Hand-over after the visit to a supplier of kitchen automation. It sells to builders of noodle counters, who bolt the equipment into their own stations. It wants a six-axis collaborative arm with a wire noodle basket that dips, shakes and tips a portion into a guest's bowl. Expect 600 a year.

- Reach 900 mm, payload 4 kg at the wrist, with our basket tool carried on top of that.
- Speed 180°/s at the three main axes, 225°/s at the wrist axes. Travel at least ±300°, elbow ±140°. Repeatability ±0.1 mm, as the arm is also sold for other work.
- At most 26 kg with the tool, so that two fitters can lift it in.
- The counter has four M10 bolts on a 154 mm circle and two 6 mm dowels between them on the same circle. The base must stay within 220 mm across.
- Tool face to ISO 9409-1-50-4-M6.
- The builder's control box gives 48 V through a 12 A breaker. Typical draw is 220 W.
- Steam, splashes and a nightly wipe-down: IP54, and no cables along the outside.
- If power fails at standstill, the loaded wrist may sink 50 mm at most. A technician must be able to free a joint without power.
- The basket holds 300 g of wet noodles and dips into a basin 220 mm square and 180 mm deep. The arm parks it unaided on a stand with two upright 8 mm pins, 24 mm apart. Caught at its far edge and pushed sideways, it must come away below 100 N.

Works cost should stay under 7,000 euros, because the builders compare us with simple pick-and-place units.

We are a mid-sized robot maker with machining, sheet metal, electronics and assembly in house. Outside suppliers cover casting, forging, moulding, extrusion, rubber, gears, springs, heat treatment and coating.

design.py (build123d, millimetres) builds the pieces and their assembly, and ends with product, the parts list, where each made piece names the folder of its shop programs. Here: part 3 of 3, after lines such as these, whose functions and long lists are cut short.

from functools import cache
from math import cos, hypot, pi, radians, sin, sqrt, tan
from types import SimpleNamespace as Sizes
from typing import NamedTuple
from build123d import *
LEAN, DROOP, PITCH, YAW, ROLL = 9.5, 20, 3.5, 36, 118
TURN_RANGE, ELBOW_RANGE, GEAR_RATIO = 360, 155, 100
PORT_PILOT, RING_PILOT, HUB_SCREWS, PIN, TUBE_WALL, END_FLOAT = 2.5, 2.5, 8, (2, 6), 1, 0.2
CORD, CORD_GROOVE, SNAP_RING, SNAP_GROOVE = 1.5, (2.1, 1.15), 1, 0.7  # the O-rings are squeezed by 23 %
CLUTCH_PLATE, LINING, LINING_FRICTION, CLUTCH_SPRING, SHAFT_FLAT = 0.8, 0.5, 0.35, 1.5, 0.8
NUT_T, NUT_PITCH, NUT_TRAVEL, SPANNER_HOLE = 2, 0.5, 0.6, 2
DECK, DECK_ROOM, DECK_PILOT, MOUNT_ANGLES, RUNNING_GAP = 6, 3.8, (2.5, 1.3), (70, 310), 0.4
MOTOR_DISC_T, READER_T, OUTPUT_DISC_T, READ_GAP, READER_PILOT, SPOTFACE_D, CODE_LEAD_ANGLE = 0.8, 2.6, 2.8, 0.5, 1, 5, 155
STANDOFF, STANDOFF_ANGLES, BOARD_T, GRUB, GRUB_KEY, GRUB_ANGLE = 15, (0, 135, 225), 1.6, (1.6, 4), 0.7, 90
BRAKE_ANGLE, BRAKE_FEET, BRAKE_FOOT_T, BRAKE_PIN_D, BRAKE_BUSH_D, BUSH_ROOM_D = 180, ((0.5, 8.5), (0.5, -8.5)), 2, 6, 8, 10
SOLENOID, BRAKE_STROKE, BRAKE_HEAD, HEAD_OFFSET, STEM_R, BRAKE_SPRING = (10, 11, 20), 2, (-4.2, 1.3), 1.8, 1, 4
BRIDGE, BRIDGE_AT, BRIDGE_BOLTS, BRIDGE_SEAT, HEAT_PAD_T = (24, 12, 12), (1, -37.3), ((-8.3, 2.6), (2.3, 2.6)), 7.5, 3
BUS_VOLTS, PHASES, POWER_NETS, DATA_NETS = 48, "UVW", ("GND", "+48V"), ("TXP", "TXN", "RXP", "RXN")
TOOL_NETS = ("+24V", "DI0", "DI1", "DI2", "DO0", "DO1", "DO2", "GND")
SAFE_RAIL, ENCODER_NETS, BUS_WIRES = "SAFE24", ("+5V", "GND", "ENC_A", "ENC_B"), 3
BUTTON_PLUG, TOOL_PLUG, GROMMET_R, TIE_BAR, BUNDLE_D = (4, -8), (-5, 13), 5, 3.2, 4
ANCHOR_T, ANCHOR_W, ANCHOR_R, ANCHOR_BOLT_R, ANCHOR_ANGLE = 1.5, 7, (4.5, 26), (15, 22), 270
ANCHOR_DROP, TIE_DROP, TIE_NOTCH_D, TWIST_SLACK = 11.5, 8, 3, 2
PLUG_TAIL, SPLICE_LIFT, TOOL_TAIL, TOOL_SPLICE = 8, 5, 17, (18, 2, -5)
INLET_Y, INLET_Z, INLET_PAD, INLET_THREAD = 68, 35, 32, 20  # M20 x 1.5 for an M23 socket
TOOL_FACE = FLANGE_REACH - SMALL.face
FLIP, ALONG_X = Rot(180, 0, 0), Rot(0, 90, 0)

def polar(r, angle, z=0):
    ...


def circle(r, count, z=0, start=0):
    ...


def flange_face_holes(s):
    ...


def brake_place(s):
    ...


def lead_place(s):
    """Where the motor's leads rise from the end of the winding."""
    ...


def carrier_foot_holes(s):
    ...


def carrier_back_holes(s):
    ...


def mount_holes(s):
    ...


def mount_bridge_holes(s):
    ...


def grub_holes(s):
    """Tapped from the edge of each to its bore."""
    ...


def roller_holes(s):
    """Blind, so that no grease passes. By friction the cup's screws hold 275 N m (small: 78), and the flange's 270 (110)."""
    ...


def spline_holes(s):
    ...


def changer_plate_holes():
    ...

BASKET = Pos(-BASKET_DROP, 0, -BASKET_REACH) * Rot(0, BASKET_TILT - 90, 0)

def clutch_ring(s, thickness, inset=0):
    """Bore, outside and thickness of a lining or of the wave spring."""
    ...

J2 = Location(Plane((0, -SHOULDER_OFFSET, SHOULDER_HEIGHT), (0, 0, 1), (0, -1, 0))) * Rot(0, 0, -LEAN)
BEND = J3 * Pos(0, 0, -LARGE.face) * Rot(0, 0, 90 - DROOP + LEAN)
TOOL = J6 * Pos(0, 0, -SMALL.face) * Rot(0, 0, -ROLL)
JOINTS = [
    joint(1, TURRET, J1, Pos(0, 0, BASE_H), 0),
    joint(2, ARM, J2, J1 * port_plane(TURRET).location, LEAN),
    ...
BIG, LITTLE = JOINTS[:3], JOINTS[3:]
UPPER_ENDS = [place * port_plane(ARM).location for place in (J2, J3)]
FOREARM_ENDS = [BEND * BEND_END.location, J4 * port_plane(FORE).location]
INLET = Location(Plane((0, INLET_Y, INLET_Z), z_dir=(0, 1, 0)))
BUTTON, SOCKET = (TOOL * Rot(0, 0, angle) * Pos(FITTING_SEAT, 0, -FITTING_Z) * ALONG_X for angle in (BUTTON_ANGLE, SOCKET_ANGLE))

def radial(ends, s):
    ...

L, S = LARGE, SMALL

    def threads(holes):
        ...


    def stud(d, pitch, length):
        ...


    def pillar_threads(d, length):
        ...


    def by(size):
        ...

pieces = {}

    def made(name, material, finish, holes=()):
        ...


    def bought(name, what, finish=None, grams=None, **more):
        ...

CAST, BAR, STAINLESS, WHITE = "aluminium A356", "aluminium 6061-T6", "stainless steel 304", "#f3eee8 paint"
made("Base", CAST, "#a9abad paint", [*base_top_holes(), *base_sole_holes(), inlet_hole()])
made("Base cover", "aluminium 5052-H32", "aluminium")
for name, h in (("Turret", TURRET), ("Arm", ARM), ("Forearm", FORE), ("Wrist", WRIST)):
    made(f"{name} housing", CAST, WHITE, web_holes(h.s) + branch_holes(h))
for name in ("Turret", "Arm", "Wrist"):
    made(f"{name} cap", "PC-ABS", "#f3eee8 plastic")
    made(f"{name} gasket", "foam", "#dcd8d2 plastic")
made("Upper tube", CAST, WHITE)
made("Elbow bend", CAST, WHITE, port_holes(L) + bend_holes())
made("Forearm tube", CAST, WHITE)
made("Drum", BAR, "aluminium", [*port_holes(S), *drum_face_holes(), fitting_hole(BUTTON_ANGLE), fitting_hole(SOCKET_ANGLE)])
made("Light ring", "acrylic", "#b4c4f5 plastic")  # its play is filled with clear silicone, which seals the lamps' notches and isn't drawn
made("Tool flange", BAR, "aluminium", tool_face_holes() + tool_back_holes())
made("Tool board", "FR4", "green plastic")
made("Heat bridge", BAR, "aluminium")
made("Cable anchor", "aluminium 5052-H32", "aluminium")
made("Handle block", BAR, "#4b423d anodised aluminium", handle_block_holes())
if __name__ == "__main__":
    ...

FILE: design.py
    made("Handle lid", BAR, "#4b423d anodised aluminium")
    made("Handle", "stainless steel 301", "stainless steel")  # hard-drawn wire
    for name in ("Basket rim", "Basket lug", "Inner strap", "Outer strap"):
        made(name, STAINLESS, "stainless steel")
    bought("Mesh", "woven wire strainer cup 135 x 160, hemmed, stainless steel 304", "stainless steel", 130, material=STAINLESS)
    bought("Inlet socket", "M23 hybrid panel socket, 48 V 28 A with two data pairs, a 24 V contact and earth on its shell, M20 x 1.5, with leads", "nickel", 60, threads=[stud(INLET_THREAD, 1.5, 12)])
    bought("Guiding button", "sealed metal push button 24 V, M8 x 0.5", "stainless steel", 5, threads=[stud(8, 0.5, 12)])
    bought("Tool socket", "M8 8-pin panel socket with dust cap, M8 x 0.5", "blackened steel", 6, threads=[stud(8, 0.5, 12)])
    bought("Changer master", "permanent magnet tool changer 70 mm, 400 N, parted by its stand, ISO 9409-1-50-4-M6", "#5a524d paint", 290)
    bought("Changer plate", "tool plate for the 70 mm changer, keyed, with two sockets for the stand's pins", "stainless steel", 340, material="stainless steel 430", threads=threads(changer_plate_holes()))
    bought("Key", "parallel key DIN 6885 A 2 x 2 x 6", "steel", 0.2)
    for name, finish, grams in (("Brake solenoid", "blue plastic", 15), ("Brake pin", "steel", 2), ("Brake spring", "steel", 0.1)):
        bought(name, f"push solenoid 24 V, 1 W holding, coned pole, 3 N at {BRAKE_STROKE} mm stroke on a 1 A pulse of 50 ms, with hardened locking pin and 1.5 to 2 N return spring", finish, grams)
    bought("Heat pad", f"self-adhesive thermal gap pad {by((*BRIDGE[:2], HEAT_PAD_T))}, 6 W/mK", "grey rubber", 2.7, material="silicone")
    bought("Grommet", f"slit cable grommet {BUNDLE_D} for a {2 * GROMMET_R} mm hole", "black rubber", 0.4, material="rubber EPDM")
    bought("Board standoff", f"hexagon spacer M2.5 x {STANDOFF}, male-female", "brass", 2, threads=pillar_threads(2.5, STANDOFF))
    bought("Board spacer", "nylon spacer 2.7 x 5 x 3", "white plastic", 0.05)
    # Screws inside the joints are class 12.9, those outside stainless; all but the caps' are set with medium thread locker. Ports and the base cover are bedded on sealant.
    for name, what in (("Cover screw", "ISO10642 M3x8"), ("Cap screw", "ISO7380 M3x8"), ("Upper tube screw", "ISO10642 M3x10"), ("Forearm tube screw", "ISO10642 M3x10"),
                       ("Solenoid screw", "ISO4762 M2.5x12"), ("Board screw", "ISO4762 M2.5x6"), ("Tool board screw", "ISO4762 M2.5x10"), ("Face screw", "ISO4762 M4x10"),
                       ("Changer screw", "ISO4762 M6x20"), ("Block screw", "ISO4762 M4x20"), ("Lid screw", "ISO4762 M3x10"), ("Tool dowel", "ISO2338 6x12"), ("Cap washer", "NYLON M3"),
                       ("Bridge screw", "ISO4762 M2.5x12"), ("Anchor screw", "ISO4762 M3x5"), ("Encoder screw", "ISO4026 M1.6x4"), ("Tube pin", "ISO2338 2x6"), ("Cup pin", "ISO2338 2x6"),
                       ("Mount screw", "ISO4762 M2.5x10"), ("Reader screw", "ISO4762 M2x6"), ("Face dowel", "ISO2338 4x10")):
        bought(name, what)
    for name in ("Cover screw", "Cap screw", "Face screw", "Lid screw"):
        pieces[name]["finish"] = "stainless steel"

    for s, pick in ((L, 0), (S, 1)):
        made(f"{s.name} flange", "aluminium 7075-T6", "aluminium", flange_face_holes(s))
        made(f"{s.name} hollow shaft", "stainless steel 420", "stainless steel")
        made(f"{s.name} sleeve", "acetal (POM)", "white plastic")
        made(f"{s.name} spacer", BAR, "aluminium")
        made(f"{s.name} shield", BAR, "aluminium")
        made(f"{s.name} carrier", BAR, "aluminium", carrier_foot_holes(s) + carrier_back_holes(s))
        made(f"{s.name} rotor shaft", "alloy steel 42CrMo4", "steel")
        made(f"{s.name} star", "spring steel", "blackened steel")  # hardened and tempered strip, 48 HRC
        made(f"{s.name} clutch nut", "free-cutting steel 11SMnPb30", "blackened steel")
        for name, male, low, high in (("rotor shaft", True, s.spring_z, s.code_z), ("clutch nut", False, 0, NUT_T)):
            pieces[f"{s.name} {name}"]["threads"] = [{"male": male, "d": 2 * s.end_r, "pitch": NUT_PITCH, "from": [0, 0, high], "to": [0, 0, low]}]
        made(f"{s.name} encoder hub", BAR, "aluminium", grub_holes(s)[:1])
        made(f"{s.name} encoder mount", BAR, "aluminium", mount_holes(s) + mount_bridge_holes(s))
        made(f"{s.name} seam washer", STAINLESS, "stainless steel")
        made(f"{s.name} drive board", "FR4", "green plastic")
        made(f"{s.name} seam band", "rubber NBR", "black rubber")
        made(f"{s.name} tube band", "rubber NBR", "black rubber")
        made(f"{s.name} slide ring", "PTFE", "white plastic")
        made(f"{s.name} seam pad", "foam", "black rubber")
        made(f"{s.name} clutch plate", "stainless spring steel 301", "stainless steel")
        # Cup, boss, diaphragm and teeth are the catalogue's; gear and main bearing are ordered with the module's bores, pilots and hole circles. The gear passes 80 % of the motor's torque.
        gear = f"strain wave reducer set, size {s.gear}, {GEAR_RATIO}:1, high-torque cup, {('140 Nm mean, 204 Nm peak, 369 Nm momentary', '51 Nm mean, 70 Nm peak, 143 Nm momentary')[pick]}"
        motor = f"frameless brushless motor {2 * s.stator_r:g} x {s.stack}, 48 V {s.watts} W, {('1.6 Nm, 4.8 Nm peak', '0.5 Nm, 1.4 Nm peak')[pick]}, wound for {s.motor_amps} A rms"
        main = f"sealed crossed roller bearing {by(s.roller)} with mounting holes"
        ball = f"ball bearing {(6806, 6704)[pick]}-2RS C3 {by(s.bearing)}"
        steady = f"ball bearing {(6704, 6701)[pick]}-2RS C3 {by(s.steady)}"
        encoder = f"dual inductive absolute ring encoder kit {2 * s.reader_r:g} mm for robot joints, 5 V 0.15 A, RS-485, 20 bit, gaps {READ_GAP} +-0.3, with leads"
        for name, what, finish, grams in (
            ("circular spline", gear, "steel", (215, 78)), ("flexspline", gear, "steel", (62, 28)), ("wave generator", gear, "steel", (180, 68)),
            ("stator", motor, "copper", (390, 116)), ("rotor", motor, "blackened steel", (139, 37)),
            ("main bearing inner", main, "steel", (315, 112)), ("main bearing outer", main, "steel", (440, 215)),
            ("rotor bearing inner", ball, "steel", (11, 2.5)), ("rotor bearing outer", ball, "steel", (14, 3.5)),
            ("steady bearing inner", steady, "steel", (2.5, 1.3)), ("steady bearing outer", steady, "steel", (3.5, 1.8)),
            ("motor encoder disc", encoder, "green plastic", (1.4, 0.6)), ("encoder reader", encoder, "green plastic", (7, 3.2)), ("output encoder disc", encoder, "aluminium", (9, 4)),
        ):
            bought(f"{s.name} {name}", what, finish, grams[pick])
        pieces[f"{s.name} main bearing inner"]["threads"] = threads(roller_holes(s))
        pieces[f"{s.name} circular spline"]["threads"] = threads(spline_holes(s))
        pieces[f"{s.name} output encoder disc"]["threads"] = threads(grub_holes(s)[1:])
        bought(f"{s.name} shaft seal", f"lip seal {by(s.seal)}", "black rubber", (3, 2)[pick], material="rubber NBR")
        bought(f"{s.name} inner seal", f"lip seal {by(s.tube_seal)}", "black rubber", (2, 1)[pick], material="rubber NBR")
        bought(f"{s.name} case O-ring", f"ORING {2 * s.case_cord_r:g}x{CORD}")
        bought(f"{s.name} hub O-ring", f"ORING {2 * s.hub_cord_r:g}x{CORD}")
        bought(f"{s.name} snap ring", f"internal circlip without lugs, for a {s.bearing[1]} mm bore", "blackened steel", (1.8, 1.1)[pick], flexible=True)
        bought(f"{s.name} brake bush", f"hardened steel flanged bush {by((BRAKE_PIN_D, BRAKE_BUSH_D, s.back_z - s.rear_z + BRAKE_HEAD[1]))}", "steel", (1.8, 1.3)[pick])
        bought(f"{s.name} pillar", f"steel hexagon spacer M3 x {s.pillar}, male-female", "zinc steel", (12, 9)[pick], threads=pillar_threads(3, s.pillar))
        bought(f"{s.name} dowel", f"ISO2338 {s.dowel[0]}x{s.dowel[1]}")
        bought(f"{s.name} gear dowel", f"ISO2338 {s.dowel[0]}x{s.gear_dowel}")
        bought(f"{s.name} motor dowel", f"ISO2338 {s.dowel[0]}x{s.motor_dowel}")
        bought(f"{s.name} friction washer", f"dry clutch friction washer {by(clutch_ring(s, LINING))}, friction {LINING_FRICTION}", "#5b4a3a plastic", (0.5, 0.3)[pick])
        bought(f"{s.name} wave spring", f"nested wave washer {by(clutch_ring(s, CLUTCH_SPRING, 1)[:2])}, 3 mm free, {s.clutch_newtons} N at {CLUTCH_SPRING} mm", "steel", (2.5, 1)[pick])
        for name, size, length in (("port", s.screw, s.port_screw), ("ring", s.screw, s.ring_screw), ("motor", s.screw, s.motor_screw), ("web", s.screw, s.web_screw), ("hub", *s.hub_screw), ("cup", *s.cup_screw)):
            bought(f"{s.name} {name} screw", f"ISO4762 M{size}x{length}")

    # ============================================================ bodies, joints and joins
    def some(name, count, before=0):
        return [f"{name}-{before + n + 1}" for n in range(count)]

    def each(j, name, count):
        return some(f"{j.s.name} {name}", count, j.k * count)

    def one(j, name):
        return each(j, name, 1)[0]

    def common(j, name, count=1):
        return some(name, count, (j.number - 1) * count)

    def brake(j):
        return [*common(j, "Brake solenoid"), *common(j, "Brake spring"), *common(j, "Brake pin")]

    def cooling(j):
        return [common(j, "Heat bridge"), common(j, "Bridge screw", 2), common(j, "Heat pad")] if j.s is L else []

    def on_cap(j, name):
        return some(name, len(j.s.pillar_angles), sum(len(other.s.pillar_angles) for other in JOINTS[: j.number - 1]))

    HOUSINGS = ["Turret housing-1", "Arm housing-1", "Arm housing-2", "Forearm housing-1", "Wrist housing-1", "Wrist housing-2"]
    CAPS = ["Turret cap-1", "Arm cap-1", "Arm cap-2", "Wrist cap-1", "Wrist cap-2", "Wrist cap-3"]
    LINKS = ["base", "turret", "upper arm", "forearm", "wrist 1", "wrist 2", "tool"]
    BASKET_COPIES = ["Basket rim-1", "Mesh-1", "Inner strap-1", "Outer strap-1", "Basket lug-1"]
    bodies = {
        "base": ["Base-1", "Base cover-1", *some("Cover screw", 4), "Inlet socket-1"],
        "turret": [],
        "upper arm": ["Upper tube-1", *some("Tube pin", 2), *some("Large tube band", 2), *some("Upper tube screw", 2 * L.tube_screws)],
        "forearm": ["Elbow bend-1", "Forearm tube-1", *some("Tube pin", 2, 2), *some("Small tube band", 2), *some("Forearm tube screw", 2 * S.tube_screws)],
        "wrist 1": [],
        "wrist 2": [],
        "tool": ["Drum-1", "Light ring-1", "Tool flange-1", *some("Face screw", 4), "Tool board-1", *some("Board spacer", 4), *some("Tool board screw", 4), "Guiding button-1", "Tool socket-1", "Face dowel-1",
                 "Tool dowel-1", "Changer master-1", *some("Changer screw", 4), "Changer plate-1", "Handle block-1", *some("Block screw", 3), "Handle lid-1", *some("Lid screw", 4), "Handle-1", *BASKET_COPIES],
    }
    joints, inner_joints, joins, couples, drives = [], [], [], [], []
    for j in JOINTS:
        s, axis = j.s, j.at.z_axis.direction
        j.housing, j.cap = HOUSINGS[j.number - 1], CAPS[j.number - 1]
        j.gasket, j.grommet, j.anchor = j.cap.replace("cap", "gasket"), f"Grommet-{j.number}", f"Cable anchor-{j.number}"
        before, after = LINKS[j.number - 1 : j.number + 1]
        holds, driven = (after, before) if j.number < 3 else (before, after)  # J1 and J2 ride on their own outputs
        j.link = holds
        inner, outer = each(j, "rotor bearing inner", 2), each(j, "rotor bearing outer", 2)
        grubs = common(j, "Encoder screw", 2)
        bodies[holds] += [j.housing, j.cap, j.gasket, *on_cap(j, "Cap washer"), *on_cap(j, "Cap screw"), *outer, *common(j, "Mount screw", 2), *common(j, "Reader screw", 3), *each(j, "case O-ring", 3),
                          *brake(j)[:2], *common(j, "Solenoid screw", 2), *common(j, "Board standoff", 3), *common(j, "Board screw", 3), *sum(cooling(j), []), j.grommet,
                          *(one(j, n) for n in ("main bearing outer", "spacer", "circular spline", "shield", "carrier", "stator", "shaft seal", "snap ring", "brake bush", "gear dowel", "motor dowel", "drive board",
                                                "encoder mount", "encoder reader", "seam pad", "slide ring")),
                          *each(j, "ring screw", s.count), *each(j, "motor screw", s.count), *each(j, "web screw", s.count), *each(j, "pillar", len(s.pillar_angles))]
        bodies[driven] += [*(one(j, n) for n in ("flange", "hollow shaft", "sleeve", "seam band", "seam washer", "main bearing inner", "hub O-ring", "flexspline", "output encoder disc", "steady bearing inner")), grubs[1],
                           *each(j, "port screw", s.count), *each(j, "hub screw", HUB_SCREWS), *each(j, "cup screw", HUB_SCREWS), *each(j, "dowel", 2), *common(j, "Cup pin"), j.anchor, *common(j, "Anchor screw", 2)]
        bodies[f"{j.name} rotor"] = [*(one(j, n) for n in ("rotor shaft", "rotor", "wave generator", "wave spring", "clutch nut", "encoder hub", "motor encoder disc", "steady bearing outer", "inner seal")), *inner, *common(j, "Key"), grubs[0],
                                     *each(j, "clutch plate", 2), *each(j, "friction washer", 2)]
        bodies[f"{j.name} brake pin"], bodies[f"{j.name} star"] = brake(j)[2:], [one(j, "star")]
        swing = ELBOW_RANGE if j.number == 3 else TURN_RANGE
        joints.append({"name": j.name, "type": "hinge", "on": before, "moves": after, "at": (j.module * Pos(0, 0, s.roller_z + s.roller[2] / 2)).position, "axis": axis, "range": [j.home - swing, j.home + swing]})
        inner_joints.append({"name": f"{j.name} rotor", "type": "hinge", "on": holds, "moves": f"{j.name} rotor", "at": (j.module * Pos(0, 0, s.stack_z)).position, "axis": axis})
        # The star turns with the rotor, and slips on it only when the brake pin stops it from speed.
        inner_joints.append({"name": f"{j.name} clutch", "type": "hinge", "on": f"{j.name} rotor", "moves": f"{j.name} star", "at": (j.module * Pos(0, 0, s.star_z)).position, "axis": axis,
                             "holds_by": [each(j, "friction washer", 2)[1], one(j, "star")]})
        inner_joints.append({"name": f"{j.name} brake", "type": "slide", "on": holds, "moves": f"{j.name} brake pin", "at": (j.module * brake_place(s)).position, "axis": axis, "range": [0, BRAKE_STROKE]})
        couples.append({"follows": f"{j.name} rotor", "drive": j.name, "ratio": GEAR_RATIO if j.number < 3 else -GEAR_RATIO, "between": [one(j, "wave generator"), one(j, "flexspline")], "unit": True})
        drives.append({"joint": j.name, "by": [one(j, "stator"), one(j, "rotor")], "rated": s.rated, "peak": s.peak, "speed": s.speed, "brake": True})
        # Glue is retaining compound, the seam washer's sealant, or the backing of gaskets and pads. Dowels, seals and the brake's bush grip by their own oversize, and are drawn at nominal size
        joins += [[one(j, a), one(j, b), how] for a, b, how in (
            ("stator", "carrier", "glue"), ("rotor", "rotor shaft", "glue"), ("hollow shaft", "flange", "glue"), ("wave generator", "rotor shaft", "press"), ("shaft seal", "shield", "press"),
            ("inner seal", "wave generator", "press"), ("brake bush", "carrier", "press"), ("motor dowel", "carrier", "press"), ("gear dowel", "main bearing outer", "press"),
            ("snap ring", "shield", "snap"), ("spacer", "main bearing outer", "press"), ("circular spline", "spacer", "press"), ("shield", "circular spline", "press"),
            ("steady bearing outer", "encoder hub", "press"), ("motor encoder disc", "encoder hub", "glue"), ("seam washer", "flange", "glue"))]
        joins += [[copy, one(j, "rotor shaft"), "press"] for copy in inner] + [[outer[0], one(j, "shield"), "press"], [j.gasket, j.housing, "glue"], [one(j, "seam pad"), j.housing, "glue"]]
        joins += [[copy, one(j, name), "press"] for copy, name in zip(each(j, "dowel", 2) + common(j, "Cup pin"), ("flange", "main bearing inner", "main bearing inner"))]
    joins += [[*common(j, "Heat pad"), *common(j, "Heat bridge"), "glue"] for j in BIG] + [["Face dowel-1", "Drum-1", "press"], ["Tool dowel-1", "Changer master-1", "press"], ["Changer plate-1", "Changer master-1", "magnet"]]
    # The tubes are bonded on their spigots with toughened epoxy, which fills the play: 0.9 MPa at the shoulder's peak torque, 1.5 MPa at the elbow. The screws back it up.
    joins += [["Upper tube-1", copy, "glue"] for copy in HOUSINGS[1:3]] + [["Forearm tube-1", copy, "glue"] for copy in ("Elbow bend-1", HOUSINGS[3])]
    joins += [[pin, tube, "press"] for k, tube in enumerate(("Upper tube-1", "Forearm tube-1")) for pin in some("Tube pin", 2, 2 * k)]
    joins += [[copy, "Basket rim-1", "weld"] for copy in BASKET_COPIES[1:]] + [["Mesh-1", copy, "weld"] for copy in BASKET_COPIES[2:4]] + [["Handle-1", "Basket lug-1", "weld"]]  # TIG; the mesh's hem all round

    # ============================================================ order of assembly
    def put(copies, way=None, travel=0):
        return {"put": [copies] if isinstance(copies, str) else copies, **({"from": way, "travel": travel} if travel else {})}

    def module_steps(j):
        """Gear and motor are built apart. The cup and the toothed ring are screwed fast first, and the wave generator comes last, with the motor.
        The encoder, the clutch and the motor come off again by screws and a nut; the board comes off without touching the encoder."""
        s, up, side = j.s, j.at.z_axis.direction, j.at.y_axis.direction
        inner, outer = each(j, "rotor bearing inner", 2), each(j, "rotor bearing outer", 2)
        far, cords, dowels, grubs = s.board_z + 10, each(j, "case O-ring", 3), each(j, "dowel", 2), common(j, "Encoder screw", 2)
        plates, linings = each(j, "clutch plate", 2), each(j, "friction washer", 2)
        clutch = (plates[0], linings[0], one(j, "star"), linings[1], plates[1], one(j, "wave spring"), one(j, "clutch nut"))
        return [
            {"group": f"{j.name} output set", "steps": [put(one(j, "flange")), put(one(j, "hollow shaft"), up, 20), put(dowels[0], -up, 15)]},
            {"group": f"{j.name} hub set", "steps": [put(one(j, "encoder hub")), put([one(j, "steady bearing inner"), one(j, "steady bearing outer")], up, 10), put(one(j, "motor encoder disc"), up, 10)]},
            {"group": f"{j.name} shield set", "steps": [put(one(j, "shield")), put([inner[0], outer[0]], -up, 25), put(one(j, "snap ring"), -up, 20), put(one(j, "shaft seal"), -up, 15)]},
            {"group": f"{j.name} rotor set", "steps": [put(one(j, "rotor shaft")), put(one(j, "rotor"), -up, 60), put([inner[1], outer[1]], up, 30), put(f"@{j.name} shield set", -up, 40),
                                                       {"put": common(j, "Key"), "path": [side * 3, -up * 20]}, put(one(j, "wave generator"), -up, 30), put(one(j, "inner seal"), -up, 15)]},
            {"group": f"{j.name} motor", "steps": [
                put(one(j, "carrier")), put(one(j, "brake bush"), up, 15), put(one(j, "motor dowel"), -up, 30),
                put(one(j, "stator"), -up, 55), put(f"@{j.name} rotor set", -up, 80), *(put(copy, up, 20) for copy in clutch)]},
            {"group": f"{j.name} module", "steps": [
                put([one(j, "main bearing inner"), one(j, "main bearing outer")]), put([one(j, "gear dowel"), *common(j, "Cup pin")], up, 15), put([dowels[1], one(j, "hub O-ring")], -up, 15),
                *(put(copy, up, 50) for copy in (cords[0], one(j, "spacer"), cords[1], one(j, "circular spline"), cords[2])), put(each(j, "ring screw", s.count), -up, 60),
                put(f"@{j.name} output set", -up, far), put(each(j, "hub screw", HUB_SCREWS), -up, 30), put(j.anchor, -up, 15), put(common(j, "Anchor screw", 2), -up, 15),
                put(one(j, "flexspline"), up, far), put(each(j, "cup screw", HUB_SCREWS), up, far),
                put(f"@{j.name} motor", up, far), put(each(j, "motor screw", s.count), up, 80),
                put(f"@{j.name} hub set", up, 20), put(grubs[0], side, 20), put(one(j, "encoder mount"), up, 30), put(common(j, "Mount screw", 2), up, 30),
                put(one(j, "encoder reader"), up, 15), put(common(j, "Reader screw", 3), up, 15), put(one(j, "sleeve"), up, far), put(one(j, "output encoder disc"), up, 15), put(grubs[1], side, 25),
                put(brake(j), up, 40), put(common(j, "Solenoid screw", 2), up, 35), put(common(j, "Board standoff", 3), up, 35)]},
        ]

    def onto_port(j):
        """The module is screwed to the link that it drives; the seam washer then shuts the screws in, and seal and band go over it."""
        up, far = j.at.z_axis.direction, j.s.board_z + 20
        return [put(f"@{j.name} module", up, 20), put(each(j, "port screw", j.s.count), up, far), *(put(one(j, name), up, far) for name in ("seam washer", "slide ring", "seam pad")),
                {"put": [one(j, "seam band")], "in_place": "opened"}]

    def into_housing(j):
        """Through the open cap: the screws that draw the module against the web, the pillars, the heat bridge and the board."""
        up = j.at.z_axis.direction
        return [put(each(j, "web screw", j.s.count), up, 90), put(each(j, "pillar", len(j.s.pillar_angles)), up, 90), *(put(copies, up, 50) for copies in cooling(j)),
                put(one(j, "drive board"), up, 40), put(common(j, "Board screw", 3), up, 40), put(j.grommet, up, 20)]

    def pinned(tube, pins, along):
        return {"group": f"{tube} set", "steps": [put(tube), put(pins[0], -along, 10), put(pins[1], along, 10)]}

    def tube_end(name, s, ends, k):
        screws = some(f"{name} screw", s.tube_screws, k * s.tube_screws)
        # The band is an endless ring that is stretched into its groove
        return [*(put(copy, place.z_axis.direction, 15) for copy, place in zip(screws, radial(ends[k : k + 1], s))), {"put": [f"{s.name} tube band-{k + 1}"], "in_place": "opened"}]

    A1, A2, A3, A4, A5, A6 = JOINTS
    z1, z2, z3, z4, z5, z6 = (j.at.z_axis.direction for j in JOINTS)
    deep = (TOOL * BASKET).z_axis.direction
    order = [
        *(step for j in JOINTS for step in module_steps(j)),
        pinned("Upper tube-1", some("Tube pin", 2), J2.x_axis.direction), pinned("Forearm tube-1", some("Tube pin", 2, 2), BEND.x_axis.direction),
        put("Base-1"), put("Inlet socket-1", [0, 1, 0], 25), *onto_port(A1), put(A1.housing, z1, 150), *into_housing(A1),
        *onto_port(A2), put(A2.housing, z2, 150), *into_housing(A2),
        put("@Upper tube-1 set", J2.x_axis.direction, 30), *tube_end("Upper tube", L, UPPER_ENDS, 0),
        put(A3.housing, J2.x_axis.direction, 30), *tube_end("Upper tube", L, UPPER_ENDS, 1),
        {"group": "elbow", "steps": [put("Elbow bend-1"), put("@Forearm tube-1 set", BEND.x_axis.direction, 30), *tube_end("Forearm tube", S, FOREARM_ENDS, 0),
                                     put(A4.housing, BEND.x_axis.direction, 30), *tube_end("Forearm tube", S, FOREARM_ENDS, 1), *onto_port(A3)]},
        put("@elbow", -z3, 150), *into_housing(A3),
        {"group": "first wrist", "steps": [put(A5.housing), *onto_port(A4)]}, put("@first wrist", -z4, 120), *into_housing(A4),
        {"group": "second wrist", "steps": [put(A6.housing), *onto_port(A5)]}, put("@second wrist", -z5, 120), *into_housing(A5),
        {"group": "end module", "steps": [put("Drum-1"), put("Face dowel-1", -z6, 15), put("Guiding button-1", BUTTON.z_axis.direction, 20), put("Tool socket-1", SOCKET.z_axis.direction, 20), *onto_port(A6)]},
        put("@end module", -z6, 120), *into_housing(A6),
        {"group": "tool face", "steps": [put("Tool flange-1"), put(some("Board spacer", 4), z6, 15), put("Tool board-1", z6, 15), put(some("Tool board screw", 4), z6, 20)]},
        put("Light ring-1", -z6, 15), put("@tool face", -z6, 30), put(some("Face screw", 4), -z6, 30),
        put("Base cover-1", [0, 0, -1], 10), put(some("Cover screw", 4), [0, 0, -1], 15),
        *(put(copies, j.at.z_axis.direction, 80) for j in JOINTS for copies in (j.gasket, j.cap, on_cap(j, "Cap washer"), on_cap(j, "Cap screw"))),
        {"group": "changer", "steps": [put("Changer master-1"), put("Tool dowel-1", z6, 15)]}, put("@changer", -z6, 15), put(some("Changer screw", 4), -z6, 40),
        {"group": "basket", "steps": [put("Basket rim-1"), put("Basket lug-1", deep, 20), put("Handle-1", TOOL.x_axis.direction, 40), put("Mesh-1", deep, 20), put("Inner strap-1", deep, 160), put("Outer strap-1", deep, 160)]},
        {"group": "basket tool", "steps": [put("Changer plate-1"), put("Handle block-1", -z6, 10), put(some("Block screw", 3), -z6, 35), put("@basket", -z6, 10),
                                           put("Handle lid-1", -z6, 10), put(some("Lid screw", 4), -z6, 20)]},
        put("@basket tool", -z6, 15),
    ]

    # ============================================================ wiring
    # 48 V from the control box through the inlet socket: 4.6 A as a rule, 27 A for a second. The box has the 12 A breaker and the braking resistor. Earth reaches the base through the socket's shell.
    # The safe rail, 24 V fused at 1 A, comes from the box through the two contacts of its safety relay. It alone feeds the brake coils (J4), which are released one at a time, and a gate on
    # each board lets the motor's driver run only while it is up. The stop button slows the motors and then cuts both rails: the pins rise and the torque is off, whatever a controller does.
    # The bus runs through the hollow shafts, from each board's J2 (48 V) and J6 (EtherCAT and the safe rail) to the next one's J1 and J5. Each pole of the 48 V is three fine-stranded wires,
    # which together bear what the breaker passes; they end in one ferrule, or are welded to one tail behind the plug. The data wires are twisted into two 100 ohm pairs, without a jacket. All lie loose,
    # untwisted at the joint's zero. A full turn twists them by 2500 degrees a metre between anchor and grommet (small: 3250); AWG22 bears 2990 and AWG24 3440. All plugs differ, and go through the shafts finished.
    # Each drive board makes 5 V 1 A for its encoder (J7) and 3.3 V 0.5 A for its logic; three half bridges feed the motor (J3).
    # The tool board makes 24 V 1.5 A for the tool socket (J3) and 12 V for the light ring, and reads the guiding button (J2).
    def point(place, *where):
        return (place * Pos(*where)).position

    def splice(body, place, where, tail=PLUG_TAIL):
        return Sizes(tail=tail, end={"by": "splice", "body": body, "at": point(place, *where), "along": place.x_axis.direction, "row": place.y_axis.direction, "pitch": BUNDLE_D})

    def bus_plugs(j, incoming):
        s = j.s
        refs, port = (("J1", "J5"), "A_") if incoming else (("J2", "J6"), "B_")
        terminal = {"out": -j.at.x_axis.direction} if s is S else {}
        joined = splice(j.link, j.module, (*s.splices[refs[0]], s.board_z + BOARD_T + SPLICE_LIFT)) if refs[0] in s.splices else None
        return {"ends": [{"board": one(j, "drive board"), "ref": ref, **(terminal if ref == "J2" else {})} for ref in refs], "port": port, "splice": joined}

    def tube_side(j, *tails):
        """From a board's power and data sockets over to the grommet."""
        s = j.s
        return Sizes(**bus_plugs(j, j.number < 3), tails=[[tail] for tail in tails],
                     hold={"by": j.grommet, "at": point(j.module, 0, 0, s.board_z + BOARD_T), "along": j.at.z_axis.direction})

    def anchored(j):
        return {"tie": j.anchor, "at": point(j.output, polar(ANCHOR_R[0] - BUNDLE_D / 2 - 0.3, ANCHOR_ANGLE, -TIE_DROP)), "along": j.at.z_axis.direction, "after": j.anchor}

    def twisting(s):
        """The free length from anchor to grommet."""
        return round(TIE_DROP + s.board_z + BOARD_T + TWIST_SLACK)

    def branch_side(j, *tails):
        """From a board's power and data sockets to the tie at its edge."""
        s = j.s
        bar = point(j.module, s.board_r - TIE_BAR / 2, 0, s.board_z + BOARD_T + BUNDLE_D / 2 + 0.3)
        return Sizes(**bus_plugs(j, j.number >= 3), tails=[[tail, point(j.module, polar(s.board_r - 2, 12, s.board_z + BOARD_T + BUNDLE_D))] for tail in tails],
                     hold={"tie": one(j, "drive board"), "at": bar, "along": j.at.y_axis.direction})

    def bow(j):
        """From that tie down to the branch."""
        s = j.s
        return [point(j.module, polar(s.board_r + 4, -angle, z)) for angle, z in ((30, s.board_z - 8), (s.bow_angle, s.web_top + 12))]

    def bus(name, after, size, amps, a, b, *runs, through=None):
        """runs: those between the holds of its two sides; through: the joint whose anchor it passes on the way."""
        ends = {f"{key} {kind}": end for key, side in (("a", a), ("b", b)) for kind, end in zip(("power", "data"), side.ends)}
        data, first = ("a data", 1) if "a data" in ends else ("a power", 3)
        splices = {f"{key} splice": side.splice for key, side in (("a", a), ("b", b)) if side.splice}
        starts = {end: end.replace("power", "splice") if f"{end[0]} splice" in splices else end for end in ends}
        poles = list(enumerate(zip(POWER_NETS, ("black", "red")), 1))
        power = [[net, f"{starts['a power']}.{pin}", f"{starts['b power']}.{pin}", f"{size} PTFE flex {colour}", round(amps / BUS_WIRES, 2)] for pin, (net, colour) in poles]
        tails = [[net, f"{end}.{pin}", f"{end[0]} power.{pin}", f"AWG16 PTFE flex {colour}", amps] for end in splices for pin, (net, colour) in poles]
        pairs = [[f"{a.port}{net}>{b.port}{DATA_NETS[k - 2]}", f"{data}.{first + k}", f"b data.{(k + 2) % 4 + 1}", f"AWG26 PTFE flex {colour}", 0.05]
                 for k, (net, colour) in enumerate(zip(DATA_NETS, ("yellow", "orange", "white", "blue")))]
        return {"name": name, "after": after, "ends": ends | {key: joined.end for key, joined in splices.items()}, "holds": {"a hold": a.hold, "b hold": b.hold, **({"anchor": anchored(through)} if through else {})},
                "runs": [*runs, *([starts[end], *tail, f"{end[0]} hold"] for end, tail in zip(ends, a.tails + b.tails)), *([f"{key[0]} power", joined.tail, key] for key, joined in splices.items())],
                "wires": [*power * BUS_WIRES, *tails, *pairs, [SAFE_RAIL, f"{data}.{first + 4}", "b data.5", "AWG26 PTFE flex violet", 0.3]]}

    def leads(name, unit, place, pitch, plug, wires, length, way, after=None):
        """The wires that a unit comes with; they leave it along the z of place."""
        return {"name": name, "after": after or plug["board"], "runs": [{"via": ["unit", length, *way, "plug"], "cover": "twisted"}], "wires": [[net, f"unit.{pin}", f"plug.{pin}", *wire] for pin, (net, *wire) in enumerate(wires, 1)],
                "ends": {"unit": {"on": unit, "by": "lead", "at": place.position, "out": place.z_axis.direction, "row": place.y_axis.direction, "pitch": pitch}, "plug": plug}}

    def bench_plug(board, ref):
        """It goes on at the bench, once the leads have passed their hole."""
        return {"board": board, "ref": ref, "fitted_in_place": True}

    contacts = {str(pin): point(INLET, p) for pin, p in enumerate(circle(4, len((*POWER_NETS, *DATA_NETS, SAFE_RAIL)), -12), 1)}
    inlet_side = Sizes(ends=[{"on": "Inlet socket-1", "by": "lead", "at": point(INLET, 0, 0, -12), "out": [0, -1, 0], "pins": contacts}], port="BOX_", tails=[[78]], splice=None, hold=anchored(A1))
    tool_side = Sizes(ends=[{"board": "Tool board-1", "ref": ref} for ref in ("J1", "J4")], port="A_", splice=splice("tool", TOOL, TOOL_SPLICE, TOOL_TAIL), hold=anchored(A6),
                      tails=[[60, point(TOOL, 24, -8, -16), point(TOOL, 8, -10, -22)], [75, point(TOOL, -14, -12, -20), point(TOOL, -22, 0, -12)]])
    harnesses = [
        bus("Base bus", A1.grommet, L.bus_wire, L.bus_amps, inlet_side, tube_side(A1, 29, 31), ["a hold", twisting(L), "b hold"]),
        bus("Shoulder bus", A2.grommet, L.bus_wire, L.bus_amps, branch_side(A1, 46, 34), tube_side(A2, 29, 31), ["a hold", 105, *bow(A1), "anchor", twisting(L), "b hold"], through=A2),
        bus("Upper arm bus", A3.grommet, L.bus_wire, L.bus_amps, branch_side(A2, 46, 34), branch_side(A3, 38, 52),
            {"via": ["a hold", 510, *bow(A2), *(end.position for end in UPPER_ENDS), *bow(A3)[::-1], "b hold"], "cover": "braid"}),
        bus("Forearm bus", A4.grommet, L.bus_wire, S.bus_amps, tube_side(A3, 43, 52), branch_side(A4, 18, 32), ["a hold", twisting(L), "anchor"],
            {"via": ["anchor", 485, *(end.position for end in FOREARM_ENDS), *bow(A4)[::-1], "b hold"], "cover": "braid"}, through=A3),
        bus("First wrist bus", A5.grommet, S.bus_wire, S.bus_amps, tube_side(A4, 30, 30), branch_side(A5, 18, 32), ["a hold", twisting(S), "anchor", 95, *bow(A5)[::-1], "b hold"], through=A4),
        bus("Second wrist bus", A6.grommet, S.bus_wire, S.bus_amps, tube_side(A5, 30, 30), branch_side(A6, 18, 32), ["a hold", twisting(S), "anchor", 95, *bow(A6)[::-1], "b hold"], through=A5),
        bus("Tool bus", A6.grommet, S.bus_wire, 1.2, tube_side(A6, 30, 30), tool_side, ["a hold", twisting(S), "b hold"]),
        leads("Button leads", "Guiding button-1", BUTTON * Pos(0, 0, -12) * FLIP, 2, bench_plug("Tool board-1", "J2"), [("BUTTON", "AWG26 PTFE white", 0.01), ("GND", "AWG26 PTFE black", 0.01)], 70, [point(TOOL, -5, -20, -14)], "Light ring-1"),
        leads("Tool socket leads", "Tool socket-1", SOCKET * Pos(0, 0, -12) * FLIP, 0.9, bench_plug("Tool board-1", "J3"),
              [(net, f"AWG26 PTFE {colour}", 0.1 if net[0] == "D" else 1.5) for net, colour in zip(TOOL_NETS, "brown red orange yellow green blue violet black".split())], 75, [point(TOOL, 8, 20, -16)], "Light ring-1"),
    ]
    for j in JOINTS:
        s, board = j.s, one(j, "drive board")
        coil = j.module * brake_place(s) * Rot(0, 0, 180) * Pos(SOLENOID[0] / 2, 0, DECK + SOLENOID[2] - 1.5) * ALONG_X
        rim = j.module * Rot(0, 0, CODE_LEAD_ANGLE) * Pos(s.reader_r, 0, s.reader_z + READER_T - 0.6) * ALONG_X
        harnesses += [
            leads(f"{j.name} motor leads", one(j, "stator"), j.module * lead_place(s), 1.8, bench_plug(board, "J3"),
                  [(f"PHASE_{phase}", f"{s.motor_wire} PTFE {colour}", s.motor_amps) for phase, colour in zip(PHASES, ("red", "white", "black"))],
                  55, [point(j.module, polar(r, s.lead_angle, z)) for r, z in ((s.carrier_r + 1, (s.rear_z + s.back_z) / 2), (s.board_r + 3.5, s.board_z - 2))]),
            leads(f"{j.name} brake leads", brake(j)[0], coil, 2, {"board": board, "ref": "J4"}, [(SAFE_RAIL, "AWG26 PTFE red", 0.2), ("BRAKE", "AWG26 PTFE black", 0.2)], 28, []),
            leads(f"{j.name} encoder leads", one(j, "encoder reader"), rim, 0.9, {"board": board, "ref": "J7"},
                  [(net, f"AWG28 PTFE {colour}", 0.15) for net, colour in zip(ENCODER_NETS, ("red", "black", "yellow", "green"))],
                  s.code_lead, [point(j.module, polar(s.board_r + 3, CODE_LEAD_ANGLE, s.board_z))]),
        ]

    def carry(turn, shoulder, elbow, yaw, seconds):
        """A move with the basket upright."""
        return {"move": {"J1": turn, "J2": shoulder, "J3": elbow, "J4": shoulder + elbow, "J5": yaw, "J6": ROLL}, "seconds": seconds}

    product = {
        "name": "Six-axis collaborative arm with noodle basket",
        "yearly": 600,
        "pieces": pieces,
        "bodies": bodies,
        "joins": joins,
        "joints": joints + inner_joints,
        "couples": couples,
        "drives": drives,
        "tools": [{"on": "Tool flange-1", "at": (TOOL * Pos(0, 0, -TOOL_FACE)).position, "payload_kg": 4}],
        "harnesses": harnesses,
        "order": order,
        "stands": False,
        "mounted": ["Base-1"],  # by four M10 bolts of the counter
        "spec": {"grams": 22300 + 1200, "volts": 48, "watts": 220, "ip": 54, "mates": [["Tool flange-1", "PCD 50"]]},  # the arm, and an estimate for changer and basket
        "carries": [{"on": ["Basket rim-1"], "newtons": 6}],  # 300 g of wet noodles, shaken
        "show": [
            carry(0, 4, 9, 0, 0.9),  # right the basket
            carry(-60, 8, 16, -25, 1),  # over the boiler
            carry(-60, -4, -1, -25, 0.8),  # dip
            carry(-60, 8, 18, -25, 0.7),  # lift
            carry(-60, 6, 10, -25, 0.25),  # shake the water off
            carry(-60, 8, 18, -25, 0.25),
            carry(-60, 6, 10, -25, 0.25),
            carry(0, 4, 9, 0, 1),  # over the bowl
            {"move": {j.name: 0 for j in JOINTS}, "seconds": 1},  # tip the noodles out
        ],
    }
